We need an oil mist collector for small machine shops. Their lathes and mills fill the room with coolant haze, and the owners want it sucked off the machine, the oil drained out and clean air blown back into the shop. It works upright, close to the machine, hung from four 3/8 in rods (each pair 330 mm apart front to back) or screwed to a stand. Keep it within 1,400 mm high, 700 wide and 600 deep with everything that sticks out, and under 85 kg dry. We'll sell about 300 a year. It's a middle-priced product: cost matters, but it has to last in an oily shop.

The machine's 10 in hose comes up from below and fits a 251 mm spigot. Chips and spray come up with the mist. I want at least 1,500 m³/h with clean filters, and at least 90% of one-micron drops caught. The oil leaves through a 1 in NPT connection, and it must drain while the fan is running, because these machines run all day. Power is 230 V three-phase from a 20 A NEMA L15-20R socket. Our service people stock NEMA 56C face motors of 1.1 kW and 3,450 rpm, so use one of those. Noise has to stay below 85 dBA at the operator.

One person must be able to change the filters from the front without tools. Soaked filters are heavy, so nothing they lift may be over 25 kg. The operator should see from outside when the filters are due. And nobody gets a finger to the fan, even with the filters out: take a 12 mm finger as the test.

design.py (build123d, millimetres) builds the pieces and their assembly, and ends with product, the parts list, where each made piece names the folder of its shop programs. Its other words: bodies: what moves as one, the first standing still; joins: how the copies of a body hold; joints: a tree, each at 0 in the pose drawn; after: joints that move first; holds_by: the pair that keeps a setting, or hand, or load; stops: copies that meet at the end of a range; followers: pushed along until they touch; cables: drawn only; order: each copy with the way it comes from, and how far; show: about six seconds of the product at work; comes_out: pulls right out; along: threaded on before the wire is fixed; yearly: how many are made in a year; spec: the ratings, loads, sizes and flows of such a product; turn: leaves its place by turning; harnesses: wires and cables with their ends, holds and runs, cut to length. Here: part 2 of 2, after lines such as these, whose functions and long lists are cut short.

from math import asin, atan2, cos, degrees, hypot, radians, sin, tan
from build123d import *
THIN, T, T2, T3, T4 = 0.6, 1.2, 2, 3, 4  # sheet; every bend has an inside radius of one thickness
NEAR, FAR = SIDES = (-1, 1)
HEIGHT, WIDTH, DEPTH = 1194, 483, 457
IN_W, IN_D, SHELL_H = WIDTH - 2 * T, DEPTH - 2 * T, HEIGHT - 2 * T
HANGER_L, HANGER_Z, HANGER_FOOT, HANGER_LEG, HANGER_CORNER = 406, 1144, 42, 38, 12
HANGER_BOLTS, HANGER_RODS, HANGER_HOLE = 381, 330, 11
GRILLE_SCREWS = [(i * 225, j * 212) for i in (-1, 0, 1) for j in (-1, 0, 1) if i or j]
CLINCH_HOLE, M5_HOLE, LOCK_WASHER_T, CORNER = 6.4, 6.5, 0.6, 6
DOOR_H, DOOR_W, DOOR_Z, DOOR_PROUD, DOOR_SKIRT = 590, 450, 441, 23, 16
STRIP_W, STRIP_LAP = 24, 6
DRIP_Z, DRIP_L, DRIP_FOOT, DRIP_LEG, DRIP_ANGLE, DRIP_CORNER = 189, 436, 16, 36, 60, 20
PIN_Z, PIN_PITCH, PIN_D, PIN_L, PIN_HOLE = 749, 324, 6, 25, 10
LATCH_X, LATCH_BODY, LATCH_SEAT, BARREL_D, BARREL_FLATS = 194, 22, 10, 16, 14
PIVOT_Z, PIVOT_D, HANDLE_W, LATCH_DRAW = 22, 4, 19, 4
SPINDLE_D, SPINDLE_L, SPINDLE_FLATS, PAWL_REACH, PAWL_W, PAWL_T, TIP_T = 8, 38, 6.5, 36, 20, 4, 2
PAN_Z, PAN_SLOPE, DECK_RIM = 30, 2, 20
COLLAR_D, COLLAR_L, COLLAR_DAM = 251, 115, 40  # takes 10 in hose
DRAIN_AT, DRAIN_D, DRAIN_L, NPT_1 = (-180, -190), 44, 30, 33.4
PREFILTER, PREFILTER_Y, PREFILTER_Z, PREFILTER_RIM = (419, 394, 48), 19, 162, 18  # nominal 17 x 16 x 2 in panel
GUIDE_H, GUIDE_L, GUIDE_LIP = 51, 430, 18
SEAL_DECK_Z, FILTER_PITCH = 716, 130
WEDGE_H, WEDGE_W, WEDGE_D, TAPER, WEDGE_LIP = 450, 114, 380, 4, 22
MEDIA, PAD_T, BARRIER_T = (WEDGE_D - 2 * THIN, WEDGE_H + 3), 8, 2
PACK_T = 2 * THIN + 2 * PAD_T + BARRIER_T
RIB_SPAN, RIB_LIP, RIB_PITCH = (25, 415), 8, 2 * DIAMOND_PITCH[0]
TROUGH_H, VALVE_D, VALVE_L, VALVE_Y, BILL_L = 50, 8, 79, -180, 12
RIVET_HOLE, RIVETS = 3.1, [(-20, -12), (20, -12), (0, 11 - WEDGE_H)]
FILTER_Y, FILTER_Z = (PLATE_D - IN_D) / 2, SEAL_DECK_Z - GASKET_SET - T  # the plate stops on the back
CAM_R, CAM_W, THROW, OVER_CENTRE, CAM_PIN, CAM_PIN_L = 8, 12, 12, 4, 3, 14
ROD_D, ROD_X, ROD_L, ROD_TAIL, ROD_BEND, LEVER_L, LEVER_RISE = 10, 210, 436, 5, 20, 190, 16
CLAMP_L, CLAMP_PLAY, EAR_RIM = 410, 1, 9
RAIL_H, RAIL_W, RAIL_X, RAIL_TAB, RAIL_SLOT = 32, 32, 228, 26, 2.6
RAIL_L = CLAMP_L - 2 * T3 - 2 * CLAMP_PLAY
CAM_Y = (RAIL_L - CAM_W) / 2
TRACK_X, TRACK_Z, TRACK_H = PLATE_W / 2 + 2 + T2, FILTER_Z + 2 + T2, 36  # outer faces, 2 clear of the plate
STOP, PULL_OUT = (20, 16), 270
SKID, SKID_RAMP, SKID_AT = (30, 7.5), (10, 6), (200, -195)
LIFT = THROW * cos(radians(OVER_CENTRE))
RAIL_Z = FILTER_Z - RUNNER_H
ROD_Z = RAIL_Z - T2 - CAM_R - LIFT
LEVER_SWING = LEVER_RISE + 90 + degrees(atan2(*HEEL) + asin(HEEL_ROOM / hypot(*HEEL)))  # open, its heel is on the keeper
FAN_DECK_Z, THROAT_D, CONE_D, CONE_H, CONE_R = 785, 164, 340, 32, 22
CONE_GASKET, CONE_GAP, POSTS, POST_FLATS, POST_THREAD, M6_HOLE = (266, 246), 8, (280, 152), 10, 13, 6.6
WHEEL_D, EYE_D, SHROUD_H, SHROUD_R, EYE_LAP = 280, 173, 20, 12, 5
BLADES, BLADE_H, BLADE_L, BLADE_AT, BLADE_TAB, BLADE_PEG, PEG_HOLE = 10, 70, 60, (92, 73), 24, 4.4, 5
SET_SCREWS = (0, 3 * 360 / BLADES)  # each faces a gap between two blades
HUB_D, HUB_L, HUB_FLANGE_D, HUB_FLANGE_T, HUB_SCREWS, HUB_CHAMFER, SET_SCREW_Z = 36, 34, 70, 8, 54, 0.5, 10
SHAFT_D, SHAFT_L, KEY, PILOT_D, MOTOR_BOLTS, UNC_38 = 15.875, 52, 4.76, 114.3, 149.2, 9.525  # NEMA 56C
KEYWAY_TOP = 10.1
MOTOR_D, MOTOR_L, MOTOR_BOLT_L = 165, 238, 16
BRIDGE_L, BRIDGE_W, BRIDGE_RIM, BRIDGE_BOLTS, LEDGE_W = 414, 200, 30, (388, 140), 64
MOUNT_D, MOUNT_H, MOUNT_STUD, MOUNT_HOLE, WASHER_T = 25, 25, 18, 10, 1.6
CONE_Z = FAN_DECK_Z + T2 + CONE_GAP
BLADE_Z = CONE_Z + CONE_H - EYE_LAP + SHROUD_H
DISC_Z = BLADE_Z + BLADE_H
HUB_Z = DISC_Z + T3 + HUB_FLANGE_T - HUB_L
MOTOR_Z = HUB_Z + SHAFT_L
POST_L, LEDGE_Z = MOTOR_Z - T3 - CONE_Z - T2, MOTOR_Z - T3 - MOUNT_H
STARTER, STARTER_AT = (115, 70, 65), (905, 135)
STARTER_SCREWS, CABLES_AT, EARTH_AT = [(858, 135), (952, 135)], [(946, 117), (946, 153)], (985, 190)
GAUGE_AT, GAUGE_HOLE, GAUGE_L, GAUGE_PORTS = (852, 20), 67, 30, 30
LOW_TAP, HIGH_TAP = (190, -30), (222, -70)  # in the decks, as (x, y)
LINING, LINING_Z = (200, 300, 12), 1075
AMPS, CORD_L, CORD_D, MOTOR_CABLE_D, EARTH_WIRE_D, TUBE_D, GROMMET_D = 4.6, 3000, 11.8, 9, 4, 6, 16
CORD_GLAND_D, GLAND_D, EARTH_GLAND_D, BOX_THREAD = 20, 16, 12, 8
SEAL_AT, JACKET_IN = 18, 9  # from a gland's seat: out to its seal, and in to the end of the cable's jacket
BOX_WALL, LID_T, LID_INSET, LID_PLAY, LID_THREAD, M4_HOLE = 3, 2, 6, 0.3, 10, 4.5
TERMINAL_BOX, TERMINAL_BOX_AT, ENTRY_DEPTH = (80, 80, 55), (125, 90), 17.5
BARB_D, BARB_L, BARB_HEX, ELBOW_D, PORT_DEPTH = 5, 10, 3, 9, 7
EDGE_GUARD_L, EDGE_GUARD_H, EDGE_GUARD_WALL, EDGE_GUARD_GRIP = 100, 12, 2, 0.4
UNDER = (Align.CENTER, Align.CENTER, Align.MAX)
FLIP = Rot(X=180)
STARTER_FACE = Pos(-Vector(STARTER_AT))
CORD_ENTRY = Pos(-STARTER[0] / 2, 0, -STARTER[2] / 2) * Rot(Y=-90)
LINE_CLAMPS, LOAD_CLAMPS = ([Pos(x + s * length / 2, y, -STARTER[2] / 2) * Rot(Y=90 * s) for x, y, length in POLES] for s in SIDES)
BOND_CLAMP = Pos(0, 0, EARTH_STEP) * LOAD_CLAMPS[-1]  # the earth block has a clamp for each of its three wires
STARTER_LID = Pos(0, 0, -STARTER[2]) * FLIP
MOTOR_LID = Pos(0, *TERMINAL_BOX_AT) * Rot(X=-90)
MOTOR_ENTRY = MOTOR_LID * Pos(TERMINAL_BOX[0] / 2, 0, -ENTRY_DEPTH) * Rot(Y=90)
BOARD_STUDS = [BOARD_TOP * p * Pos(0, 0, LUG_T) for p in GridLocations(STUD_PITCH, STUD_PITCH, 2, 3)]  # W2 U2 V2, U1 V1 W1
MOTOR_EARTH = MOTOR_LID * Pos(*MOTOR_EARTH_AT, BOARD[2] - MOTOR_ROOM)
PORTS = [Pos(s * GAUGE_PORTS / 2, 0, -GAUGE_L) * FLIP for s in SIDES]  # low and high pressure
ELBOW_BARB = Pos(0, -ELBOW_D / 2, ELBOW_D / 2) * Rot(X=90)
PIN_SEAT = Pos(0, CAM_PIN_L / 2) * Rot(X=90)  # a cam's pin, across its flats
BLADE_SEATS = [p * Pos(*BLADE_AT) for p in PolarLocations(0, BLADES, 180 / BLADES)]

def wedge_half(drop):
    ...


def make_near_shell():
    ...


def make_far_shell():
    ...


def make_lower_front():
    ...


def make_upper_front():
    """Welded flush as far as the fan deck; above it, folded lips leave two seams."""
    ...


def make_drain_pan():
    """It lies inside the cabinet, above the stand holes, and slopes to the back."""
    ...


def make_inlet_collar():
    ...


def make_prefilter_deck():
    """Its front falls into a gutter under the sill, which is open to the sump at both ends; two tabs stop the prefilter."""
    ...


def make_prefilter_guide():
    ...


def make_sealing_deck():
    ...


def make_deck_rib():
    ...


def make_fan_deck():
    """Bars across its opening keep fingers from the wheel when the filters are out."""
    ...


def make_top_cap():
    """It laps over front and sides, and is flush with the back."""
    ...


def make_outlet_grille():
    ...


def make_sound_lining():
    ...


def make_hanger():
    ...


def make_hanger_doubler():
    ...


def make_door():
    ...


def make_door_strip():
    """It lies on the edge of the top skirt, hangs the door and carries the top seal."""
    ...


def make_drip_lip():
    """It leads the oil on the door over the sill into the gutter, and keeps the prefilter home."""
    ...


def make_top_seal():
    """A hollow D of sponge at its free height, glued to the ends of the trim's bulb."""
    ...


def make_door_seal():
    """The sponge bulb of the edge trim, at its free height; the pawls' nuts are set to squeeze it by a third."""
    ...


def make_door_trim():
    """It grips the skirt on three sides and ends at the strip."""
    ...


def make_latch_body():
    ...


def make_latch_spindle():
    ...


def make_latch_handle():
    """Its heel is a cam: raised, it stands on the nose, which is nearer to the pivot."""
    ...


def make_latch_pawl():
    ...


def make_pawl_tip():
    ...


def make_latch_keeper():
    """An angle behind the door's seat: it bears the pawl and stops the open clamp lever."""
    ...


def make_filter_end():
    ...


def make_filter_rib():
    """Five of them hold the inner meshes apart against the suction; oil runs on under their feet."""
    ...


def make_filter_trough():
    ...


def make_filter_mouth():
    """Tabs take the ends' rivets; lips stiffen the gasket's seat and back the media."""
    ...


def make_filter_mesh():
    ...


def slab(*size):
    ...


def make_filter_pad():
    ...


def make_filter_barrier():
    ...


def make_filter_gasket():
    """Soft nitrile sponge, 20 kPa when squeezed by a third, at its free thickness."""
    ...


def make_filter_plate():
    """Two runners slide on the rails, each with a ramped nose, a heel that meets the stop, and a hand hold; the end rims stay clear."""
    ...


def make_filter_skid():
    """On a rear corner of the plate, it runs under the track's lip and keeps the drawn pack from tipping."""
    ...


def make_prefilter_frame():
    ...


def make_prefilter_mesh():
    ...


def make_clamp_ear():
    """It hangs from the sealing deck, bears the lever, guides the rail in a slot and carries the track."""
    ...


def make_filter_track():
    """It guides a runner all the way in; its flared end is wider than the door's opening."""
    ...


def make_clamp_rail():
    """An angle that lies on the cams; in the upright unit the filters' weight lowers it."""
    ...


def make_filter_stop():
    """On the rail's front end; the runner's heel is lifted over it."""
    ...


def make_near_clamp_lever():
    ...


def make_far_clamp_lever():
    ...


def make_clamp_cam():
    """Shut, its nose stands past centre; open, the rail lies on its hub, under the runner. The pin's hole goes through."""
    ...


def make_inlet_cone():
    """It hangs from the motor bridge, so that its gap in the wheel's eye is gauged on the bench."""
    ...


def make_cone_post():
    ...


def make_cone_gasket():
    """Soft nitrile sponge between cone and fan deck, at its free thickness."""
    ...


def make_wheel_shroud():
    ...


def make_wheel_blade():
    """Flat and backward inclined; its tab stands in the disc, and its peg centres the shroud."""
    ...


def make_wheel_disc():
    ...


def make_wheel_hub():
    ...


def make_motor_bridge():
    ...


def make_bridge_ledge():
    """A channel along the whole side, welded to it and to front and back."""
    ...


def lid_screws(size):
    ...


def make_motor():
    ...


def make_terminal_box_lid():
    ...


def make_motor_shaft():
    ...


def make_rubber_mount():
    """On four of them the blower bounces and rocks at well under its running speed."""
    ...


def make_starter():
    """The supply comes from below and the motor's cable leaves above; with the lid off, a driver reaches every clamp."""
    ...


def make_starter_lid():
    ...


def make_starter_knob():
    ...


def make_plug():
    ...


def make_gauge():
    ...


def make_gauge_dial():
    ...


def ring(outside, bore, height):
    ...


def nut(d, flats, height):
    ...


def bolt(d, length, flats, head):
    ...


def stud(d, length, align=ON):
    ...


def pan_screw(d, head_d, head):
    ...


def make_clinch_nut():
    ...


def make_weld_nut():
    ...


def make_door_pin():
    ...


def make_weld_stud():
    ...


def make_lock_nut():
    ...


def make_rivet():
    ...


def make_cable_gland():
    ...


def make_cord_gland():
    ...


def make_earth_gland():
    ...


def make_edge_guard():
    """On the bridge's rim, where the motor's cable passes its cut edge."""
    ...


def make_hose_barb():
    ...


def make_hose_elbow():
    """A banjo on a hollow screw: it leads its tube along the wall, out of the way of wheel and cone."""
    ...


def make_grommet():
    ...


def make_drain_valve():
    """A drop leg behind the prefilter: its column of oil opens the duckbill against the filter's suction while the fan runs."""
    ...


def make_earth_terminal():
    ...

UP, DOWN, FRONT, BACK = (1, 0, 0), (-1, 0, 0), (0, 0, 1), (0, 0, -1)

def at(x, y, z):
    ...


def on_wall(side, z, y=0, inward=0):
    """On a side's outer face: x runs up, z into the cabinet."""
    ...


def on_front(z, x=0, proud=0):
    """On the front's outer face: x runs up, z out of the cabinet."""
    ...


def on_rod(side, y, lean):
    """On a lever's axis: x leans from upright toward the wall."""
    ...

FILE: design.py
def layers(*depths):
    """The layers of all six filter faces that lie so deep inside the frame."""
    middle = (WEDGE_H + T) / 2
    face = Pos(wedge_half(middle), 0, -middle) * Rot(Y=TAPER - 90) * Rot(Z=-90)
    return [w * Rot(Z=turn) * face * Pos(0, -(THIN + d) * tan(radians(TAPER)), THIN + d) for w in WEDGES for turn in (0, 180) for d in depths]


PAN = at(0, 0, PAN_Z) * Rot(X=PAN_SLOPE) * Pos(0, 0, -2 * T)
PREFILTER_SEAT = at(0, PREFILTER_Y, PREFILTER_Z + PREFILTER[2] / 2)
CAMS = [on_rod(s, e * CAM_Y, OVER_CENTRE) * Rot(X=90 - 90 * s) for s in SIDES for e in SIDES]
EARS = [at(s * ROD_X, FILTER_Y + e * (CLAMP_L - T3) / 2, ROD_Z) * Rot(Z=90 - 90 * s) * Rot(X=90) for s in SIDES for e in SIDES]
WEDGES = [at(i * FILTER_PITCH, FILTER_Y, FILTER_Z) for i in (-1, 0, 1)]
WEDGE_ENDS = [w * Rot(Z=turn) * Pos(0, WEDGE_D / 2) * Rot(X=90) for w in WEDGES for turn in (180, 0)]
RIB_SEATS = [Rot(Z=180) * Pos(0, MEDIA[0] / 2), *[Pos(0, i * RIB_PITCH + RIB_LIP / 2) for i in (-1, 0, 1)], Pos(0, MEDIA[0] / 2)]
STRIP = on_front(DOOR_Z + DOOR_H / 2, 0, DOOR_PROUD - DOOR_SKIRT - T)
LATCHES = [on_front(DOOR_Z, s * LATCH_X, DOOR_PROUD) for s in SIDES]
PAWLS = [on_front(DOOR_Z, s * LATCH_X, -T - T2 - TIP_T - PAWL_T) * Rot(Z=90 - 90 * s) for s in SIDES]
HANGER_SEATS = [on_wall(s, HANGER_Z, e * HANGER_BOLTS / 2, -T3) * FLIP for s in SIDES for e in SIDES]
MOUNTS = [at(0, 0, LEDGE_Z) * p for p in GridLocations(*BRIDGE_BOLTS, 2, 2)]
MOUNT_SEATS = [p * end for end in (Pos(0, 0, -T2) * FLIP, Pos(0, 0, MOUNT_H + T3)) for p in MOUNTS]
POST_FEET = [at(0, 0, CONE_Z + T2) * p for p in GridLocations(*POSTS, 2, 2)]
POST_SEATS = [p * end for end in (Pos(0, 0, POST_L + T3), Pos(0, 0, -T2) * FLIP) for p in POST_FEET]
SCREW_SEATS = [*[at(x, y, HEIGHT + T2) for x, y in GRILLE_SCREWS], *[on_wall(FAR, z, y, T) for z, y in STARTER_SCREWS]]
EARTH = on_wall(FAR, *EARTH_AT, T) * Rot(Z=-90)
EARTH_LUG = EARTH * Pos(0, 0, 4.8)
STARTER_SEAT, MOTOR_SEAT = on_wall(FAR, *STARTER_AT), at(0, 0, MOTOR_Z)
WALL_GLAND, EARTH_GLAND = (on_wall(FAR, z, y, T) for z, y in CABLES_AT)
CORD_GLAND, MOTOR_GLAND = STARTER_SEAT * CORD_ENTRY, MOTOR_SEAT * MOTOR_ENTRY
MOTOR_LUGS = [MOTOR_SEAT * p * Rot(0, 90, 180) for p in (*BOARD_STUDS[3:], MOTOR_EARTH)]
LID_SCREWS = [lid * p for lid, size in ((STARTER_SEAT * STARTER_LID, STARTER), (MOTOR_SEAT * MOTOR_LID, TERMINAL_BOX)) for p in lid_screws(size)]
GAUGE = on_wall(FAR, *GAUGE_AT) * FLIP
ELBOWS = GAUGE * PORTS
KNOB = on_wall(FAR, *STARTER_AT, -STARTER[2])
BARBS = [at(*LOW_TAP, FAN_DECK_Z + T2), at(*HIGH_TAP, SEAL_DECK_Z + T2)]
GROMMET = at(*HIGH_TAP, FAN_DECK_Z + T2 / 2)
PLUG = Pos(450, 330, 24) * Rot(Y=-90)
CORD_LOOP = [(x, y, CORD_D / 2) for x, y in ((950, 330), (1060, 440), (950, 550), (200, 550), (70, 415), (200, 280), (600, 280))]  # on the floor

if __name__ == "__main__":
    guide, rib, ledge, hanger = make_prefilter_guide(), make_deck_rib(), make_bridge_ledge(), make_hanger()
    end, trough, mouth, gasket = make_filter_end(), make_filter_trough(), make_filter_mouth(), make_filter_gasket()
    mesh, pad, barrier, blade = make_filter_mesh(), make_filter_pad(), make_filter_barrier(), make_wheel_blade()
    ear, rail, cam, keeper, doubler = make_clamp_ear(), make_clamp_rail(), make_clamp_cam(), make_latch_keeper(), make_hanger_doubler()
    screw, clinch, rivet, wedge_rib, track = pan_screw(5, 9.5, 3.7), make_clinch_nut(), make_rivet(), make_filter_rib(), make_filter_track()
    assembly = Compound(children=[
        on_wall(NEAR, 0) * make_near_shell(),  # Near shell-1
        on_wall(FAR, 0) * make_far_shell(),  # Far shell-1
        on_front(0) * FLIP * make_lower_front(),  # Lower front-1
        on_front(0) * FLIP * make_upper_front(),  # Upper front-1
        PAN * make_drain_pan(),  # Drain pan-1
        at(0, 0, PAN_Z - 2 * T + COLLAR_DAM - COLLAR_L) * make_inlet_collar(),  # Inlet collar-1
        PAN * Pos(*DRAIN_AT, -DRAIN_L) * ring(DRAIN_D, NPT_1, DRAIN_L),  # Drain coupling-1
        at(0, 0, PREFILTER_Z - T) * make_prefilter_deck(),  # Prefilter deck-1
        *[on_wall(s, PREFILTER_Z + GUIDE_H / 2, 0, (WIDTH - PREFILTER[0]) / 2 - T - 1) * guide for s in SIDES],  # Prefilter guide
        at(0, 0, SEAL_DECK_Z) * make_sealing_deck(),  # Sealing deck-1
        *[at(s * FILTER_PITCH / 2, 0, SEAL_DECK_Z + T2) * Rot(Z=90 - 90 * s) * rib for s in SIDES],  # Deck rib
        at(0, 0, FAN_DECK_Z) * make_fan_deck(),  # Fan deck-1
        *[at(s * IN_W / 2, 0, LEDGE_Z) * Rot(Z=90 + 90 * s) * FLIP * ledge for s in SIDES],  # Bridge ledge
        at(0, 0, HEIGHT) * FLIP * make_top_cap(),  # Top cap-1
        at(0, 0, HEIGHT) * make_outlet_grille(),  # Outlet grille-1
        *[on_wall(s, HANGER_Z) * FLIP * hanger for s in SIDES],  # Hanger
        *[p * Pos(0, 0, -2 * T3 - T) * doubler for p in HANGER_SEATS],  # Hanger doubler
        *[p * ring(25, 10.5, 2) for p in HANGER_SEATS],  # Washer
        *[p * Pos(0, 0, 2) * bolt(10, 20, 16, 6.4) for p in HANGER_SEATS],  # Bolt, thread lock
        *[p * Pos(0, 0, -2 * T3 - T) * FLIP * make_weld_nut() for p in HANGER_SEATS],  # Weld nut
        EARTH * make_weld_stud(),  # Weld stud-1
        EARTH_LUG * FLIP * nut(8, 13, 4),  # Earth nut-1
        EARTH_LUG * make_earth_terminal(),  # Earth terminal-1
        EARTH_LUG * Pos(0, 0, 0.8) * make_lock_nut(),  # Lock nut-1
        *[p * make_rubber_mount() for p in MOUNTS],  # Rubber mount
        *[p * ring(16, 8.4, WASHER_T) for p in MOUNT_SEATS],  # Mount washer
        *[p * Pos(0, 0, WASHER_T) * make_lock_nut() for p in MOUNT_SEATS],  # Mount lock nut
        *[at(x, y, HEIGHT - T) * FLIP * clinch for x, y in GRILLE_SCREWS],  # Clinch nut
        *[p * Pos(0, 0, -T2) * FLIP * clinch for p in BARBS],  # Clinch nut
        *[p * ring(10, 5.3, LOCK_WASHER_T) for p in SCREW_SEATS],  # Lock washer
        *[p * Pos(0, 0, LOCK_WASHER_T) * screw for p in SCREW_SEATS],  # Screw
        *[on_wall(s, LINING_Z, 0, T) * make_sound_lining() for s in SIDES],  # Sound lining
        *[on_front(LINING_Z, 0, proud) * make_sound_lining() for proud in (T - DEPTH, -T - LINING[2])],  # Sound lining
        *[on_front(PIN_Z, s * PIN_PITCH / 2, -T) * make_door_pin() for s in SIDES],  # Door pin
        on_front(DOOR_Z, 0, DOOR_PROUD) * FLIP * make_door(),  # Door-1
        on_front(DOOR_Z, 0, DOOR_PROUD) * FLIP * make_door_seal(),  # Door seal-1
        on_front(DOOR_Z, 0, DOOR_PROUD) * FLIP * make_door_trim(),  # Door trim-1
        STRIP * make_door_strip(),  # Door strip-1
        STRIP * Pos(-STRIP_LAP, 0) * make_top_seal(),  # Top seal-1
        on_front(DRIP_Z, 0, DOOR_PROUD - T) * FLIP * make_drip_lip(),  # Drip lip-1
        *[p * make_latch_body() for p in LATCHES],  # Latch body
        *[p * make_latch_spindle() for p in LATCHES],  # Latch spindle
        *[p * make_latch_handle() for p in LATCHES],  # Latch handle
        *[p * Pos(0, 0, -T) * FLIP * nut(BARREL_D, 22, 5) for p in LATCHES],  # Latch nut
        *[p * make_latch_pawl() for p in PAWLS],  # Latch pawl
        *[p * make_pawl_tip() for p in PAWLS],  # Pawl tip
        *[p * Pos(0, 0, z) * nut(SPINDLE_D, 13, 4) for z in (PAWL_T, -4) for p in PAWLS],  # Pawl nut
        *[on_front(DOOR_Z, s * (IN_W / 2 - 2 * T2), -T) * Rot(Z=90 * s) * FLIP * keeper for s in SIDES],  # Latch keeper
        PREFILTER_SEAT * make_prefilter_frame(),  # Prefilter frame-1
        PREFILTER_SEAT * make_prefilter_mesh(),  # Prefilter mesh-1
        at(0, FILTER_Y, FILTER_Z) * FLIP * make_filter_plate(),  # Filter plate-1
        *[at(s * SKID_AT[0] - T3 / 2, FILTER_Y + SKID_AT[1], FILTER_Z) * Plane.YZ.location * make_filter_skid() for s in SIDES],  # Filter skid
        *[w * p * Rot(X=90) * wedge_rib for w in WEDGES for p in RIB_SEATS],  # Filter rib
        *[p * end for p in WEDGE_ENDS],  # Filter end
        *[w * Pos(0, 0, -WEDGE_H - 2 * T) * trough for w in WEDGES],  # Filter trough
        *[w * Pos(0, VALVE_Y, -WEDGE_H - T) * make_drain_valve() for w in WEDGES],  # Drain valve
        *[w * mouth for w in WEDGES],  # Filter mouth
        *[w * Pos(0, 0, T) * gasket for w in WEDGES],  # Filter gasket
        *[p * mesh for p in layers(0, PACK_T - THIN)],  # Filter mesh
        *[p * pad for p in layers(THIN, THIN + PAD_T + BARRIER_T)],  # Filter pad
        *[p * barrier for p in layers(THIN + PAD_T)],  # Filter barrier
        *[p * Pos(x, y, z) * FLIP * rivet for p in WEDGE_ENDS for (x, y), z in zip(RIVETS, (0, 0, -T))],  # Rivet
        *[p * Pos(0, 0, -T3 / 2) * ear for p in EARS],  # Clamp ear
        *[on_wall(s, TRACK_Z - TRACK_H, FILTER_Y, WIDTH / 2 - TRACK_X) * track for s in SIDES],  # Filter track
        *[on_wall(s, RAIL_Z - RAIL_H, FILTER_Y, WIDTH / 2 - RAIL_X) * rail for s in SIDES],  # Clamp rail
        *[at(s * ROD_X, FILTER_Y + (RAIL_L - STOP[1]) / 2, RAIL_Z) * make_filter_stop() for s in SIDES],  # Filter stop
        on_rod(NEAR, -CLAMP_L / 2 - ROD_TAIL, LEVER_RISE - 90) * make_near_clamp_lever(),  # Near clamp lever-1
        on_rod(FAR, -CLAMP_L / 2 - ROD_TAIL, LEVER_RISE - 90) * make_far_clamp_lever(),  # Far clamp lever-1
        *[p * cam for p in CAMS],  # Clamp cam
        *[p * PIN_SEAT * ring(CAM_PIN, 1.8, CAM_PIN_L) for p in CAMS],  # Spring pin
        at(0, 0, CONE_Z + CONE_H) * FLIP * make_inlet_cone(),  # Inlet cone-1
        at(0, 0, CONE_Z) * FLIP * make_cone_gasket(),  # Cone gasket-1
        *[p * make_cone_post() for p in POST_FEET],  # Cone post
        *[p * bolt(6, 12, 10, 4) for p in POST_SEATS],  # Post screw, thread lock
        at(0, 0, BLADE_Z - SHROUD_H) * make_wheel_shroud(),  # Wheel shroud-1
        *[at(0, 0, BLADE_Z) * p * Pos(T2 / 2, 0) * Rot(Y=-90) * blade for p in BLADE_SEATS],  # Wheel blade
        at(0, 0, DISC_Z) * make_wheel_disc(),  # Wheel disc-1
        at(0, 0, HUB_Z) * make_wheel_hub(),  # Wheel hub-1
        *[at(0, 0, DISC_Z) * p * FLIP * bolt(6, 10, 10, 4) for p in PolarLocations(HUB_SCREWS / 2, 4, 45)],  # Hub screw, thread lock
        *[at(0, 0, HUB_Z + SET_SCREW_Z) * Rot(Z=a) * Pos(r + 8, 0) * Rot(Y=90) * stud(6, 8, UNDER) for a, r in zip(SET_SCREWS, (KEYWAY_TOP - 0.1, SHAFT_D / 2))],  # Set screw, thread lock
        at(KEYWAY_TOP - 0.1 - KEY / 2, 0, HUB_Z) * slab(KEY, KEY, HUB_L),  # Key-1
        at(0, 0, HUB_Z) * make_motor_shaft(),  # Motor shaft-1
        MOTOR_SEAT * make_motor(),  # Motor-1
        MOTOR_SEAT * MOTOR_LID * make_terminal_box_lid(),  # Terminal box lid-1
        at(0, 0, MOTOR_Z - T3) * make_motor_bridge(),  # Motor bridge-1
        *[at(0, 0, MOTOR_Z - T3) * p * FLIP * bolt(UNC_38, MOTOR_BOLT_L, 14.3, 6) for p in PolarLocations(MOTOR_BOLTS / 2, 4, 45)],  # Motor bolt, thread lock
        STARTER_SEAT * make_starter(),  # Starter switch-1
        STARTER_SEAT * STARTER_LID * make_starter_lid(),  # Starter lid-1
        KNOB * make_starter_knob(),  # Starter knob-1
        *[p * pan_screw(4, 8, 3.1) for p in LID_SCREWS],  # Lid screw
        *[p * make_cable_gland() for p in (WALL_GLAND, MOTOR_GLAND)],  # Cable gland
        CORD_GLAND * make_cord_gland(),  # Cord gland-1
        EARTH_GLAND * make_earth_gland(),  # Earth gland-1
        at((BRIDGE_L - EDGE_GUARD_L) / 2, (BRIDGE_W - T3) / 2, MOTOR_Z - T3 + BRIDGE_RIM) * make_edge_guard(),  # Edge guard-1
        PLUG * make_plug(),  # Plug-1
        GAUGE * make_gauge(),  # Gauge-1
        GAUGE * Pos(0, 0, 9) * make_gauge_dial(),  # Gauge dial-1
        on_wall(FAR, *GAUGE_AT, T) * ring(78, GAUGE_HOLE - 1, 8),  # Gauge nut-1
        *[p * make_hose_barb() for p in BARBS],  # Hose barb
        *[p * make_hose_elbow() for p in ELBOWS],  # Hose elbow
        GROMMET * make_grommet(),  # Grommet-1
    ])


def copies(piece, last, first=1):
    return [f"{piece}-{n}" for n in range(first, last + 1)]


def share(piece, each, n):
    """The copies that belong to the nth unit."""
    return copies(piece, each * n, each * (n - 1) + 1)


def spot(place, x=0, y=0, z=0):
    return tuple((place * Pos(x, y, z)).position)


def put(names, way=None, travel=30):
    step = {"put": [names] if isinstance(names, str) else names}
    return {**step, "from": way, "travel": travel} if way else step


def by_top(names, way):
    """Let down through the cap, then moved onto a wall."""
    return {"put": names, "path": [tuple(80 * c for c in way), (HEIGHT - FAN_DECK_Z, 0, 0)]}


def group(name, *steps):
    return {"group": name, "steps": list(steps)}


def thread(male, d, pitch, start, end):
    return {"male": male, "d": d, "pitch": pitch, "from": start, "to": end}


def axial(male, d, pitch, start, end):
    return [thread(male, d, pitch, (0, 0, start), (0, 0, end))]


def lid_threads(lid, size):
    return [thread(False, 4, 0.7, spot(lid * p, z=-LID_T), spot(lid * p, z=-LID_T - LID_THREAD)) for p in lid_screws(size)]


def made(material, finish, *names):
    return {n: {"folder": n.lower().replace(" ", "_"), "material": material, "finish": finish} for n in names}


def pack(n):
    """The layers of the nth filter face, from outside in."""
    (outer, inner), (loading, draining) = share("Filter mesh", 2, n), share("Filter pad", 2, n)
    return [outer, loading, f"Filter barrier-{n}", draining, inner]


def wedge_steps(n):
    (rear, front), (*far, far_mesh), (*near, near_mesh) = share("Filter end", 2, n), pack(2 * n - 1), pack(2 * n)
    return group(f"wedge {n}", put(near_mesh), put(share("Filter rib", 5, n), OUTWARD), put(far_mesh, OUTWARD),
                 *[put(layer, way) for face, way in ((far, OUTWARD), (near, INWARD)) for layer in face[::-1]], put(rear, BACK), put(front, FRONT),
                 put(f"Filter trough-{n}", DOWN, 60), put(f"Filter mouth-{n}", UP), put(share("Rivet", 3, 2 * n - 1), BACK),
                 put(share("Rivet", 3, 2 * n), FRONT), put(f"Drain valve-{n}", DOWN), put(f"Filter gasket-{n}", UP))


def clamp_steps(n, s):
    by_door, lean = [(0, -60 * s, 0), (0, 0, DEPTH)], radians(OVER_CENTRE)
    return [group(f"rail {n}", put(f"Clamp rail-{n}"), put(f"Filter stop-{n}", UP)),
            {"put": [f"@rail {n}"], "path": [(-2 * RAIL_H, 0, 0), *by_door]}, {"put": share("Clamp cam", 2, n), "path": by_door},
            put(LEVERS[n - 1], FRONT, DEPTH), {"put": share("Spring pin", 2, n), "path": [(30 * sin(lean), -30 * s * cos(lean), 0), *by_door]}]


def mount_steps(n, s):
    under_ledge = [(-40, 0, 0), (0, -80 * s, 0), (HEIGHT - FAN_DECK_Z, 0, 0)]
    return [put(share("Rubber mount", 2, n), UP, 320), *[{"put": share(piece, 2, n), "path": under_ledge} for piece in ("Mount washer", "Mount lock nut")]]


def heading(place, x=0, y=0, z=0):
    return tuple(Vector(spot(place, x, y, z)) - place.position)


def terminal(copy, by, place, **more):
    """The wire leaves along the place's z; a ring's stud stands along its x."""
    return {"on": copy, "by": by, "at": spot(place), "out": heading(place, z=1), "row": heading(place, x=1), **more}


def terminals(names, copy, by, places, **more):
    return {name: terminal(copy, by, place, **more) for name, place in zip(names, places)}


def grip(copy, seat, **more):
    """A gland's hold on its cable."""
    return {"by": copy, "at": spot(seat, z=SEAL_AT), "along": heading(seat, z=1), **more}


def jacket_end(seat):
    """Just inside the box, behind the gland on this seat."""
    return {"by": "strip", "at": spot(seat, z=-JACKET_IN), "along": heading(seat, z=-1)}


def cores(nets):
    return [[net, str(n), str(n), *core] for n, (net, core) in enumerate(zip(nets, CORES), 1)]


def tails(nets, size, jacket, ends):
    """A cable's cores, from the end of its jacket to their terminals."""
    return [[net, f"{jacket}.{n}", f"{end}.1", f"{size} {colour}", amps] for (net, n, _, colour, amps), end in zip(cores(nets), ends)]


def fan_out(jacket, ends, *lengths):
    return [[jacket, length, end] for end, length in zip(ends, lengths)]


def tube_ends(n):
    """The nth gauge tube is pushed right home on both barbs."""
    return {"gauge": terminal(f"Hose elbow-{n}", "fitting", ELBOWS[n - 1] * ELBOW_BARB),
            "tap": terminal(f"Hose barb-{n}", "fitting", BARBS[n - 1] * Pos(0, 0, BARB_HEX))}


BLUE = "#4a8fbd paint"
HANDS = [(1, NEAR, "near"), (2, FAR, "far")]
SHELLS = ["Near shell-1", "Far shell-1"]
LEVERS = ["Near clamp lever-1", "Far clamp lever-1"]
INWARD, OUTWARD = (0, -1, 0), (0, 1, 0)  # at the far side
LATCH = {"bought": "lift-and-turn compression latch, sealed, sprung, 90 degree stops", "material": "zinc", "finish": "chrome"}
EDGE_SEAL = {"bought": "push-on edge trim with NBR sponge bulb"}
MOTOR = {"bought": "motor NEMA 56C TEFC, three-phase 230 V 1100 W, 3450 rpm, body 240 long at most"}
SWITCH = {"bought": "enclosed manual motor starter switch, 3-pole 230 V circuit breaker, overload 4 to 6.3 A and short-circuit release"}
DIAL_GAUGE = {"bought": "differential pressure gauge, 0 to 5 in of water, panel mount"}
MESH_PANEL = {"bought": "aluminium mesh air filter 17 x 16 x 2 in", "material": "aluminium", "finish": "aluminium"}
UNLATCHED = {f"{hand} latch.turn": 90 for _, _, hand in HANDS}

RAISED = {f"{hand} handle": 90 for _, _, hand in HANDS}
UNCLAMPED = {f"{hand} lever": LEVER_SWING for _, _, hand in HANDS}
DOOR_OFF = {**RAISED, **UNLATCHED, "door": 520}
LINE, LOAD, STUDS = ["L1", "L2", "L3", "PE"], ["T1", "T2", "T3", "PE"], ["U1", "V1", "W1", "frame"]
CORES = [("black", AMPS), ("red", AMPS), ("white", AMPS), ("green", 0)]  # as in SJOOW cord; white is sleeved as a phase at each end
TUBE = {"kind": "clear PU hose, 6 outside and 4 inside", "d": TUBE_D, "from": "gauge", "to": "tap"}

product = {
    "name": "Oil mist collector",
    "yearly": 300,
    "pieces": {
        **made("galvanised steel DX51D", BLUE, "Near shell", "Far shell", "Lower front", "Upper front", "Drain pan", "Inlet collar", "Prefilter deck",
               "Prefilter guide", "Sealing deck", "Deck rib", "Fan deck", "Bridge ledge", "Top cap", "Hanger", "Hanger doubler", "Door",
               "Door strip", "Drip lip", "Latch keeper", "Clamp ear", "Filter track", "Motor bridge"),
        **made("structural steel S355", BLUE, "Outlet grille"),
        **made("galvanised steel DX51D", "zinc steel", "Filter end", "Filter rib", "Filter trough", "Filter mouth", "Filter mesh"),
        **made("structural steel S355", "zinc steel", "Near clamp lever", "Far clamp lever"),
        **made("mild steel S235", "zinc steel", "Latch pawl", "Filter plate", "Filter skid", "Clamp rail", "Filter stop", "Clamp cam"),
        **made("free-cutting steel 11SMnPb30", "zinc steel", "Cone post", "Wheel hub"),
        **made("aluminium 5052-H32", "aluminium", "Inlet cone", "Wheel shroud", "Wheel blade", "Wheel disc"),
        **made("foam", "black foam", "Filter gasket", "Cone gasket"),  # closed-cell nitrile sponge
        **made("foam", "black foam", "Sound lining"),  # acoustic foam with an oil-proof facing
        "Filter pad": {"bought": "refill filter media pad, glass fibre, 8 mm", "material": "glass-fibre felt", "finish": "#d9c53a felt", "grams": 45},
        "Filter barrier": {"bought": "refill filter media, micro glass fibre, 2 mm, 95% at 1 um", "material": "glass-fibre felt", "finish": "white felt", "grams": 20},
        "Rubber mount": {"bought": "anti-vibration bobbin mount 25 x 25, two steel studs M8x18, NBR 45 Shore A, 50 N/mm", "finish": "black rubber", "grams": 40,
                         "threads": axial(True, 8, 1.25, 0, -MOUNT_STUD) + axial(True, 8, 1.25, MOUNT_H, MOUNT_H + MOUNT_STUD)},
        "Mount washer": {"bought": "ISO7089 M8"},
        "Mount lock nut": {"bought": "ISO7040 M8"},
        "Post screw, thread lock": {"bought": "ISO4017 M6x12"},
        "Bolt, thread lock": {"bought": "ISO4017 M10x20"},
        "Lock nut": {"bought": "ISO7040 M8"},
        "Earth nut": {"bought": "ISO4035 M8"},
        "Clinch nut": {"bought": "CLINCH M5"},
        "Screw": {"bought": "ISO7045 M5x8"},
        "Pawl nut": {"bought": "ISO4035 M8"},
        "Rivet": {"bought": "RIVET 3x1.8"},  # sealed blind rivets, set from outside; drawn solid
        "Hub screw, thread lock": {"bought": "ISO4017 M6x10"},
        "Set screw, thread lock": {"bought": "ISO4026 M6x8"},
        "Cable gland": {"bought": "GLAND M16"},  # grips 5 to 10
        "Earth gland": {"bought": "GLAND M12"},  # grips 3 to 6.5
        "Cord gland": {"bought": "cable gland M20x1.5 with strain relief and NBR seal, grips 7 to 13", "material": "PA6 V0", "finish": "black plastic",
                       "threads": axial(True, CORD_GLAND_D, 1.5, 0, -BOX_THREAD)},
        "Edge guard": {"bought": "edge protector strip with a steel clip core, for 3 mm plate", "material": "rubber NBR", "finish": "black rubber"},
        "Lid screw": {"bought": "ISO7045 M4x8"},
        "Washer": {"bought": "wide washer 10.5 x 25 x 2", "finish": "zinc steel"},
        "Lock washer": {"bought": "serrated lock washer DIN 6798 A5.3", "material": "steel", "finish": "zinc steel"},  # bites through the coat to earth
        "Spring pin": {"bought": "spring pin ISO 8752 3x14", "finish": "blackened steel"},
        "Key": {"bought": "square key 3/16 in, 34 long", "finish": "steel"},
        "Weld nut": {"bought": "weld nut DIN 929 M10", "material": "steel", "finish": "steel", "threads": axial(False, 10, 1.5, -1.1, 8)},
        "Weld stud": {"bought": "weld stud ISO 13918 M8x16", "material": "steel", "finish": "steel", "threads": axial(True, 8, 1.25, 0, 16)},
        "Door pin": {"bought": "projection weld bolt M6x25", "material": "steel", "finish": "steel"},  # its thread takes no nut and is left off
        "Drain coupling": {"bought": "weld half coupling 1 NPT", "material": "steel", "finish": BLUE, "threads": axial(False, NPT_1, 25.4 / 11.5, 0, DRAIN_L)},
        "Motor bolt, thread lock": {"bought": "hexagon bolt 3/8-16 x 5/8 in", "finish": "zinc steel", "threads": axial(True, UNC_38, 25.4 / 16, 0, -MOTOR_BOLT_L)},
        "Door seal": {**EDGE_SEAL, "material": "foam", "finish": "black foam"},
        "Door trim": {**EDGE_SEAL, "material": "rubber NBR", "finish": "black rubber"},
        "Top seal": {"bought": "self-adhesive NBR sponge D seal 9 x 9", "material": "foam", "finish": "black foam"},
        "Pawl tip": {"bought": "push-on end cap for 20 x 4 flat bar", "material": "rubber NBR", "finish": "black rubber"},
        "Drain valve": {"bought": "snap-in drain tube with duckbill, for an 8 mm hole, 80 long", "material": "rubber NBR", "finish": "black rubber"},
        "Latch body": {**LATCH, "threads": axial(True, BARREL_D, 1, 0, -14)},
        "Latch spindle": {**LATCH, "material": "steel", "threads": axial(True, SPINDLE_D, 1.25, -15, -SPINDLE_L)},
        "Latch handle": LATCH,
        "Latch nut": {"bought": "panel nut M16x1", "finish": "zinc steel", "threads": axial(False, BARREL_D, 1, 0, 5)},
        "Prefilter frame": {**MESH_PANEL, "grams": 400},
        "Prefilter mesh": {**MESH_PANEL, "grams": 900},
        "Motor": {**MOTOR, "finish": "dark grey paint", "grams": 12000, "threads": [
            *[thread(False, UNC_38, 25.4 / 16, spot(p), spot(p, z=20)) for p in PolarLocations(MOTOR_BOLTS / 2, 4, 45)],
            thread(False, GLAND_D, 1.5, spot(MOTOR_ENTRY), spot(MOTOR_ENTRY, z=-BOX_THREAD)), *lid_threads(MOTOR_LID, TERMINAL_BOX)]},
        "Terminal box lid": {**MOTOR, "finish": "dark grey paint", "grams": 60},
        "Motor shaft": {**MOTOR, "material": "steel", "finish": "steel"},
        "Starter switch": {**SWITCH, "finish": "#cfcab0 paint", "grams": 550, "threads": [
            *[thread(False, d, pitch, spot(STARTER_FACE, *hole), spot(STARTER_FACE, *hole, -BOX_THREAD))
              for holes, d, pitch in [(STARTER_SCREWS, 5, 0.8), (CABLES_AT[:1], GLAND_D, 1.5), (CABLES_AT[1:], EARTH_GLAND_D, 1.5)] for hole in holes],
            thread(False, CORD_GLAND_D, 1.5, spot(CORD_ENTRY), spot(CORD_ENTRY, z=-BOX_THREAD)), *lid_threads(STARTER_LID, STARTER)]},
        "Starter lid": {**SWITCH, "finish": "#cfcab0 paint", "grams": 75},
        "Starter knob": {**SWITCH, "finish": "black plastic", "grams": 15},
        "Plug": {"bought": "mains plug NEMA L15-20P, three-phase 250 V with earth, moulded on a cord of SJOOW 12/4", "finish": "black plastic", "grams": 150},
        "Earth terminal": {"bought": "crimp ring terminal M8, for AWG12", "material": "copper", "finish": "tin"},
        "Gauge": {**DIAL_GAUGE, "finish": "black plastic", "grams": 160, "threads": [
            *axial(True, GAUGE_HOLE - 1, 1.5, 0, -GAUGE_L), *[thread(False, 5, 0.8, spot(p), spot(p, z=-PORT_DEPTH)) for p in PORTS]]},
        "Gauge dial": {**DIAL_GAUGE, "finish": "white plastic", "grams": 10},
        "Gauge nut": {"bought": "panel ring nut M66x1.5", "finish": "black plastic", "threads": axial(False, GAUGE_HOLE - 1, 1.5, 0, 8)},
        "Hose barb": {"bought": "hose barb fitting M5", "finish": "brass", "threads": axial(True, 5, 0.8, 0, -5)},  # without its sealing washer
        "Hose elbow": {"bought": "swivel hose barb elbow fitting M5", "finish": "brass", "threads": axial(True, 5, 0.8, 0, -5)},  # likewise
        "Grommet": {"bought": f"grommet 6 x {GROMMET_D}", "material": "rubber NBR", "finish": "black rubber"},
    },
    "bodies": {
        "cabinet": SHELLS,
        "wheel": ["Motor shaft-1", "Key-1", "Wheel hub-1", "Wheel disc-1", "Wheel shroud-1", *copies("Wheel blade", BLADES),
                  *copies("Hub screw, thread lock", 4), *copies("Set screw, thread lock", 2)],
        "knob": ["Starter knob-1"],
        "door": ["Door-1", "Door strip-1", "Drip lip-1", "Door trim-1", "Door seal-1", "Top seal-1", *copies("Latch body", 2), *copies("Latch nut", 2)],
        **{f"{hand} spindle": [f"Latch spindle-{n}", f"Latch pawl-{n}", f"Pawl tip-{n}", f"Pawl nut-{n}", f"Pawl nut-{n + 2}"] for n, _, hand in HANDS},
        **{f"{hand} handle": [f"Latch handle-{n}"] for n, _, hand in HANDS},
        **{f"{hand} lever": [LEVERS[n - 1], *share("Clamp cam", 2, n), *share("Spring pin", 2, n)] for n, _, hand in HANDS},
        **{f"{hand} rail": [f"Clamp rail-{n}", f"Filter stop-{n}"] for n, _, hand in HANDS},
        "filters": ["Filter plate-1", *copies("Filter skid", 2), *copies("Filter rib", 15), *copies("Filter end", 6), *copies("Filter trough", 3),
                    *copies("Filter mouth", 3), *copies("Filter gasket", 3), *copies("Drain valve", 3), *copies("Rivet", 18),
                    *[layer for n in range(1, 7) for layer in pack(n)]],
        "prefilter": ["Prefilter frame-1", "Prefilter mesh-1"],
    },
    "joins": [
        # seams, pan and decks are MIG welded tight, and so are ears, tracks and the door's strip; laps, nuts and studs are resistance welded
        [*SHELLS, "weld"],
        *[[f"{piece}-1", side, "weld"] for side in SHELLS
          for piece in ("Drain pan", "Prefilter deck", "Sealing deck", "Fan deck", "Lower front", "Upper front", "Top cap")],
        *[[f"{piece}-1", "Lower front-1", "weld"] for piece in ("Drain pan", "Prefilter deck")],
        *[[f"{piece}-1", "Upper front-1", "weld"] for piece in ("Sealing deck", "Fan deck", "Top cap")],
        *[[f"{piece}-1", "Drain pan-1", "weld"] for piece in ("Inlet collar", "Drain coupling")],
        *[[c, "Prefilter deck-1", "weld"] for c in copies("Prefilter guide", 2)],
        *[[c, "Sealing deck-1", "weld"] for c in copies("Deck rib", 2)],
        *[[SHELLS[n - 1], c, "weld"] for n in (1, 2) for c in [f"Bridge ledge-{n}", f"Latch keeper-{n}", *share("Hanger doubler", 2, n)]],
        *[[c, sheet, "weld"] for n in (1, 2) for c in share("Clamp ear", 2, n) for sheet in ("Sealing deck-1", SHELLS[n - 1])],
        *[[f"Weld nut-{n}", f"Hanger doubler-{n}", "weld"] for n in range(1, 5)],
        *[[c, "Upper front-1", "weld"] for c in copies("Bridge ledge", 2)],
        *[[c, f"Filter track-{n}", "weld"] for n in (1, 2) for c in share("Clamp ear", 2, n)],
        *[[f"Filter stop-{n}", f"Clamp rail-{n}", "weld"] for n in (1, 2)],
        *[[c, "Filter plate-1", "weld"] for c in copies("Filter skid", 2)],
        *[[c, pack(face)[-1], "weld"] for n in (1, 2, 3) for c in share("Filter rib", 5, n) for face in (2 * n - 1, 2 * n)],
        ["Weld stud-1", "Far shell-1", "weld"],
        *[[c, "Upper front-1", "weld"] for c in copies("Door pin", 2)],
        *[[f"{piece}-1", "Door-1", "weld"] for piece in ("Door strip", "Drip lip")],
        *[[c, plate, "weld"] for c in copies("Wheel blade", BLADES) for plate in ("Wheel disc-1", "Wheel shroud-1")],  # TIG
        *[[c, "Top cap-1", "press"] for c in copies("Clinch nut", 8)],
        ["Clinch nut-9", "Fan deck-1", "press"],
        ["Clinch nut-10", "Sealing deck-1", "press"],
        *[[f"Spring pin-{n}", c, "press"] for n in range(1, 5) for c in (f"Clamp cam-{n}", LEVERS[(n - 1) // 2])],
        ["Door trim-1", "Door-1", "press"],  # its steel core and gripping fins are left off
        ["Edge guard-1", "Motor bridge-1", "clamp"],  # its steel core springs onto the rim
        *[["Top seal-1", c, "glue"] for c in ("Door strip-1", "Door seal-1")],
        ["Cone gasket-1", "Inlet cone-1", "glue"],
        ["Gauge dial-1", "Gauge-1", "press"],
        *[[f"Drain valve-{n}", f"Filter trough-{n}", "snap"] for n in (1, 2, 3)],
        *[[f"Pawl tip-{n}", f"Latch pawl-{n}", "glue"] for n in (1, 2)],
        *[[c, wall, "glue"] for c, wall in zip(copies("Sound lining", 4), [*SHELLS, "Near shell-1", "Upper front-1"])],
        ["Sound lining-3", "Far shell-1", "glue"],
        # potting seals the media's edges, bonds the outer ribs to the ends and fills the frame's corners; as glued faces
        *[[c, end, "glue"] for n in (1, 2, 3) for c, end in zip(share("Filter rib", 5, n)[::4], share("Filter end", 2, n))],
        *[[layer, c, "glue"] for n in (1, 2, 3) for layer in pack(2 * n - 1)[1:4] + pack(2 * n)[1:4]
          for c in [*share("Filter end", 2, n), f"Filter trough-{n}", f"Filter mouth-{n}"]],
        *[[f"Filter mesh-{n}", f"Filter pad-{n}", "glue"] for n in range(1, 13)],
        *[[f"Filter gasket-{n}", f"Filter mouth-{n}", "glue"] for n in (1, 2, 3)],
    ],
    "joints": [
        {"name": "fan", "type": "hinge", "on": "cabinet", "moves": "wheel", "at": spot(at(0, 0, MOTOR_Z)), "axis": DOWN},
        {"name": "switch", "type": "hinge", "on": "cabinet", "moves": "knob", "at": spot(KNOB), "axis": INWARD, "range": [0, 90],
         "holds_by": ["Starter knob-1", "Starter switch-1"]},
        {"name": "door", "type": "slide", "on": "cabinet", "moves": "door", "at": spot(on_front(PIN_Z)), "axis": FRONT,
         "range": [0, DOOR_OFF["door"]], "comes_out": True, "holds_by": "hand", "after": {**RAISED, **UNLATCHED}},
        *[joint for n, s, hand in HANDS for joint in (
            {"name": f"{hand} latch", "type": "turn-slide", "on": "door", "moves": f"{hand} spindle", "at": spot(LATCHES[n - 1]),
             "axis": BACK, "range": {"slide": [-0.4, LATCH_DRAW], "turn": [0, 90]}, "after": {f"{hand} handle": 90}},
            {"name": f"{hand} handle", "type": "hinge", "on": f"{hand} spindle", "moves": f"{hand} handle",
             "at": spot(LATCHES[n - 1], z=PIVOT_Z), "axis": (0, 1, 0), "range": [0, 90], "holds_by": [f"Latch handle-{n}", f"Latch body-{n}"]},
            {"name": f"{hand} lever", "type": "hinge", "on": "cabinet", "moves": f"{hand} lever", "at": spot(on_rod(s, 0, 0)),
             "axis": (0, 0, -s), "range": [0, LEVER_SWING], "holds_by": [f"Clamp cam-{2 * n}", f"Clamp rail-{n}"],  # past centre
             "after": {**DOOR_OFF, "near lever": LEVER_SWING} if s == FAR else DOOR_OFF},  # either may be opened first
            {"name": f"{hand} rail", "type": "slide", "on": "cabinet", "moves": f"{hand} rail", "at": spot(at(s * RAIL_X, FILTER_Y, ROD_Z)),
             "axis": DOWN, "range": [-0.2, LIFT]})],  # it rises a little as the cams pass centre
        {"name": "filters", "type": "slide", "on": "far rail", "moves": "filters", "at": spot(WEDGES[1]), "axis": FRONT,
         "range": [0, PULL_OUT], "comes_out": True, "holds_by": "hand", "after": {**DOOR_OFF, **UNCLAMPED, "prefilter": DEPTH}},
        {"name": "prefilter", "type": "slide", "on": "cabinet", "moves": "prefilter", "at": spot(PREFILTER_SEAT), "axis": FRONT,
         "range": [0, DEPTH], "comes_out": True, "holds_by": "hand", "after": DOOR_OFF},
    ],
    "stops": [stop for n, _, hand in HANDS for stop in (
        {"joint": f"{hand} lever", "at": 0, "between": [LEVERS[n - 1], "Sealing deck-1"]},
        {"joint": f"{hand} lever", "at": LEVER_SWING, "between": [LEVERS[n - 1], f"Latch keeper-{n}"]},
        {"joint": "filters", "at": 0, "between": ["Filter plate-1", SHELLS[n - 1]]},
        {"joint": "filters", "at": PULL_OUT, "between": ["Filter plate-1", f"Filter stop-{n}"]})],
    "followers": [follower for n, _, hand in HANDS for follower in (
        {"joint": f"{hand} latch.slide", "between": [f"Latch handle-{n}", f"Latch body-{n}"], "toward": 1},
        {"joint": f"{hand} rail", "between": [f"Clamp rail-{n}", f"Clamp cam-{2 * n}"], "toward": 1})],
    "harnesses": [
        # the plug's X, Y, Z and G are pins 1 to 4; in each box the earth core has the most slack, and lets go last
        {"name": "Mains cord", "after": "Plug-1",
         "ends": {"plug": terminal("Plug-1", "mould", PLUG * FLIP), "jacket": jacket_end(CORD_GLAND),
                  **terminals(LINE, "Starter switch-1", "ferrule", STARTER_SEAT * LINE_CLAMPS)},
         "holds": {"gland": grip("Cord gland-1", CORD_GLAND)},
         "runs": [["plug", CORD_L, *CORD_LOOP, "gland", SEAL_AT + JACKET_IN, "jacket"], *fan_out("jacket", LINE, 30, 27, 30, 60)],
         "cables": [{"kind": "4x3.3 SJOOW 12/4 rubber cable", "d": CORD_D, "from": "plug", "to": "jacket", "cores": cores(LINE)}],
         "wires": tails(LINE, "AWG12", "jacket", LINE)},
        # wired to the motor on the bench, and led into the starter once the blower is bolted down; its bow lets the blower float
        {"name": "Motor cable", "after": "Cable gland-2",
         "ends": {"starter jacket": jacket_end(WALL_GLAND), "motor jacket": jacket_end(MOTOR_GLAND),
                  **terminals(LOAD, "Starter switch-1", "ferrule", STARTER_SEAT * LOAD_CLAMPS, after="Mount lock nut-8"),
                  **terminals(STUDS, "Motor-1", "ring M4", MOTOR_LUGS)},
         "holds": {"wall gland": grip("Cable gland-1", WALL_GLAND, after="Mount lock nut-8"), "motor gland": grip("Cable gland-2", MOTOR_GLAND)},
         "runs": [["starter jacket", SEAL_AT + JACKET_IN, "wall gland", 200, spot(at(140, 135, 988)), "motor gland", SEAL_AT + JACKET_IN, "motor jacket"],
                  *fan_out("starter jacket", LOAD, 33, 39, 48, 72), *fan_out("motor jacket", STUDS, 34, 29, 34, 58)],
         "cables": [{"kind": "4x1.3 SJOOW 16/4 rubber cable", "d": MOTOR_CABLE_D, "from": "starter jacket", "to": "motor jacket", "cores": cores(LOAD)}],
         "wires": tails(LOAD, "AWG16", "starter jacket", LOAD) + tails(LOAD, "AWG16", "motor jacket", STUDS)},
        {"name": "Earth lead", "after": "Earth terminal-1",
         "ends": {"stud": terminal("Weld stud-1", "ring M8", EARTH_LUG * Pos(0, -19, 2.5) * Rot(90, 0, 90), drawn="Earth terminal-1"),
                  "clamp": terminal("Starter switch-1", "ferrule", STARTER_SEAT * BOND_CLAMP)},
         "holds": {"gland": grip("Earth gland-1", EARTH_GLAND)},
         "runs": [["stud", 100, spot(EARTH_GLAND, 0, 37, 25), spot(EARTH_GLAND, 0, 18, 45), "gland", 53, "clamp"]],
         "wires": [["PE", "stud.1", "clamp.1", "AWG12 600 V green-yellow"]]},
        {"name": "Clean side tube", "after": "Gauge nut-1", "ends": tube_ends(1), "runs": [["gauge", 80, "tap"]], "cables": [TUBE]},
        {"name": "Dirty side tube", "after": "Gauge nut-1", "ends": tube_ends(2),
         "holds": {"grommet": {"by": "Grommet-1", "at": spot(GROMMET), "along": UP}},  # it is tight on the tube, to seal the fan deck
         "runs": [["gauge", 135, "grommet", 65, "tap"]], "cables": [TUBE]},
    ],
    "order": [
        *[group(f"doubler-{n}", put(f"Hanger doubler-{n}"), put(f"Weld nut-{n}", OUTWARD if n < 3 else INWARD)) for n in range(1, 5)],
        put("Near shell-1"),
        *[put(c, OUTWARD) for c in (*copies("@doubler", 2), "Latch keeper-1", "Bridge ledge-1")],
        group("sump", put("Drain pan-1"), put(["Inlet collar-1", "Drain coupling-1"], DOWN, 60)), put("@sump", OUTWARD, WIDTH),
        group("prefilter deck", put("Prefilter deck-1"), put(copies("Prefilter guide", 2), UP)), put("@prefilter deck", OUTWARD, WIDTH),
        group("sealing deck", put("Sealing deck-1"), put(copies("Deck rib", 2), UP), put(["Clinch nut-10", *copies("Clamp ear", 4)], DOWN),
              put("Filter track-1", OUTWARD), put("Filter track-2", INWARD)),
        put("@sealing deck", OUTWARD, WIDTH),
        group("fan deck", put("Fan deck-1"), put("Clinch nut-9", DOWN)), put("@fan deck", OUTWARD, WIDTH),
        group("far side", put("Far shell-1"), *[put(c, INWARD) for c in (*copies("@doubler", 4, 3), "Latch keeper-2", "Bridge ledge-2", "Weld stud-1")]),
        put("@far side", OUTWARD, WIDTH),
        put("Lower front-1", FRONT),
        group("upper front", put("Upper front-1"), put(copies("Door pin", 2), BACK)), put("@upper front", FRONT),
        group("cap", put("Top cap-1"), put(copies("Clinch nut", 8), DOWN)), put("@cap", UP),
        *[{"put": [c], "path": [(rise, 0, 0), (0, -100, 0), (HEIGHT - FAN_DECK_Z, 0, 0)]}
          for c, rise in (("Hose barb-2", 90), ("Hose barb-1", 35), ("Grommet-1", 35))],  # a socket passes the grommet's hole
        *mount_steps(1, NEAR), *mount_steps(2, FAR),
        group("gauge", put(["Gauge-1", "Gauge dial-1"]), put(copies("Hose elbow", 2), INWARD)), put("@gauge", OUTWARD, 50),
        {"put": ["Gauge nut-1"], "path": [(0, -45, 0), (-15, 0, 0), (0, -50, 0), (HEIGHT - FAN_DECK_Z, 0, 0)]},
        put("Starter switch-1", OUTWARD), by_top(copies("Lock washer", 10, 9), INWARD),
        by_top([*copies("Screw", 10, 9), "Cable gland-1", "Earth gland-1"], INWARD), put("Cord gland-1", DOWN),
        *[by_top([c], INWARD) for c in ("Earth nut-1", "Earth terminal-1", "Lock nut-1")],
        *[by_top([c], way) for c, way in zip(copies("Sound lining", 4), [OUTWARD, INWARD, FRONT, BACK])],
        group("wheel", put("Wheel disc-1"), put(copies("Wheel blade", BLADES), DOWN), put("Wheel shroud-1", DOWN), put("Wheel hub-1", UP),
              put(copies("Hub screw, thread lock", 4), DOWN)),
        group("blower", put(["Motor-1", "Motor shaft-1"]), put("Cable gland-2", OUTWARD),
              put("Terminal box lid-1", FRONT), put(share("Lid screw", 4, 2), FRONT), put("Motor bridge-1", DOWN, 90),
              put(copies("Motor bolt, thread lock", 4), DOWN), put("Key-1", OUTWARD), put("@wheel", DOWN, 60),
              put("Set screw, thread lock-1", OUTWARD, 15), put("Set screw, thread lock-2", spot(Rot(X=SET_SCREWS[1]), y=1), 15),
              put(copies("Cone post", 4), DOWN), put(copies("Post screw, thread lock", 4), UP), put("Inlet cone-1", DOWN),
              put(copies("Post screw, thread lock", 8, 5), DOWN), put("Cone gasket-1", DOWN), put("Edge guard-1", UP)),
        put("@blower", UP, 420), put(copies("Mount washer", 8, 5), UP), put(copies("Mount lock nut", 8, 5), UP),
        put("Plug-1", FRONT), put(["Starter lid-1", "Starter knob-1"], OUTWARD), put(share("Lid screw", 4, 1), OUTWARD),
        put("Outlet grille-1", UP), put(copies("Lock washer", 8), UP), put(copies("Screw", 8), UP),
        *[put(names, (0, s, 0)) for n, s, _ in HANDS for names in (f"Hanger-{n}", share("Washer", 2, n), share("Bolt, thread lock", 2, n))],
        *clamp_steps(1, NEAR), *clamp_steps(2, FAR),
        *[wedge_steps(n) for n in (1, 2, 3)],
        group("filters", put("Filter plate-1"), put(copies("Filter skid", 2), UP), *[put(f"@wedge {n}", UP, WEDGE_H + VALVE_L + 20) for n in (1, 2, 3)]),
        put("@filters", FRONT, DEPTH),
        put(["Prefilter frame-1", "Prefilter mesh-1"], FRONT, DEPTH),
        group("door", put("Door-1"), put(["Door strip-1", "Drip lip-1"], BACK),
              put(["Door trim-1", "Door seal-1"], BACK), put("Top seal-1", BACK),
              *[put([f"Latch {part}-{n}" for part in ("body", "spindle", "handle")], FRONT, 50) for n in (1, 2)],
              *[put(names, BACK, 40) for names in (copies("Latch nut", 2), copies("Pawl nut", 2), copies("Latch pawl", 2), copies("Pawl nut", 4, 3))],
              put("Pawl tip-1", INWARD), put("Pawl tip-2", OUTWARD)),
        put("@door", FRONT, 60),
    ],
    "show": [
        {"move": {"switch": 90}, "seconds": 0.3},
        {"move": {"fan": 1440}, "seconds": 1.5, "steady": True},
        {"move": {"switch": 0}, "seconds": 0.3},
        {"move": RAISED, "seconds": 0.5},
        {"move": UNLATCHED, "seconds": 0.5},
        {"move": {"door": DOOR_OFF["door"]}, "seconds": 1},
        {"move": UNCLAMPED, "seconds": 0.8},
        {"move": {"prefilter": 330}, "seconds": 0.6},
        {"move": {"filters": PULL_OUT}, "seconds": 1},
    ],
    "spec": {
        "size": [HEIGHT + 54, WIDTH + HANGER_LEG + STARTER[2] + 16, DEPTH + 53], "volts": 230, "watts": 1100, "rpm": 3450,
        "grams": 75000,  # dry, with hangers, starter and gauge
        "mates": [["Motor bridge-1", "NEMA 56C input", spot(at(0, 0, MOTOR_Z)), UP], ["Drain coupling-1", "1 NPT"],
                  *[[c, f"holes {HANGER_RODS}"] for c in copies("Hanger", 2)]],
        "flows": [{"of": "air", "bar": 0.018, "in": spot(at(0, 0, -30)), "out": spot(at(150, 120, HEIGHT - 10)), "bore": 160}],  # design suction
        "work": [{"drive": f"{hand} lever", "by": "hand", "out": f"{hand} rail", "travel": 11.5, "newtons": 460}  # gaskets and wet filters
                 for _, _, hand in HANDS],
        "loads": [{"joint": "fan", "newton_metres": 3.1}, *[{"on": c, "newtons": 500, "way": UP} for c in copies("Hanger", 2)]],
    },
}
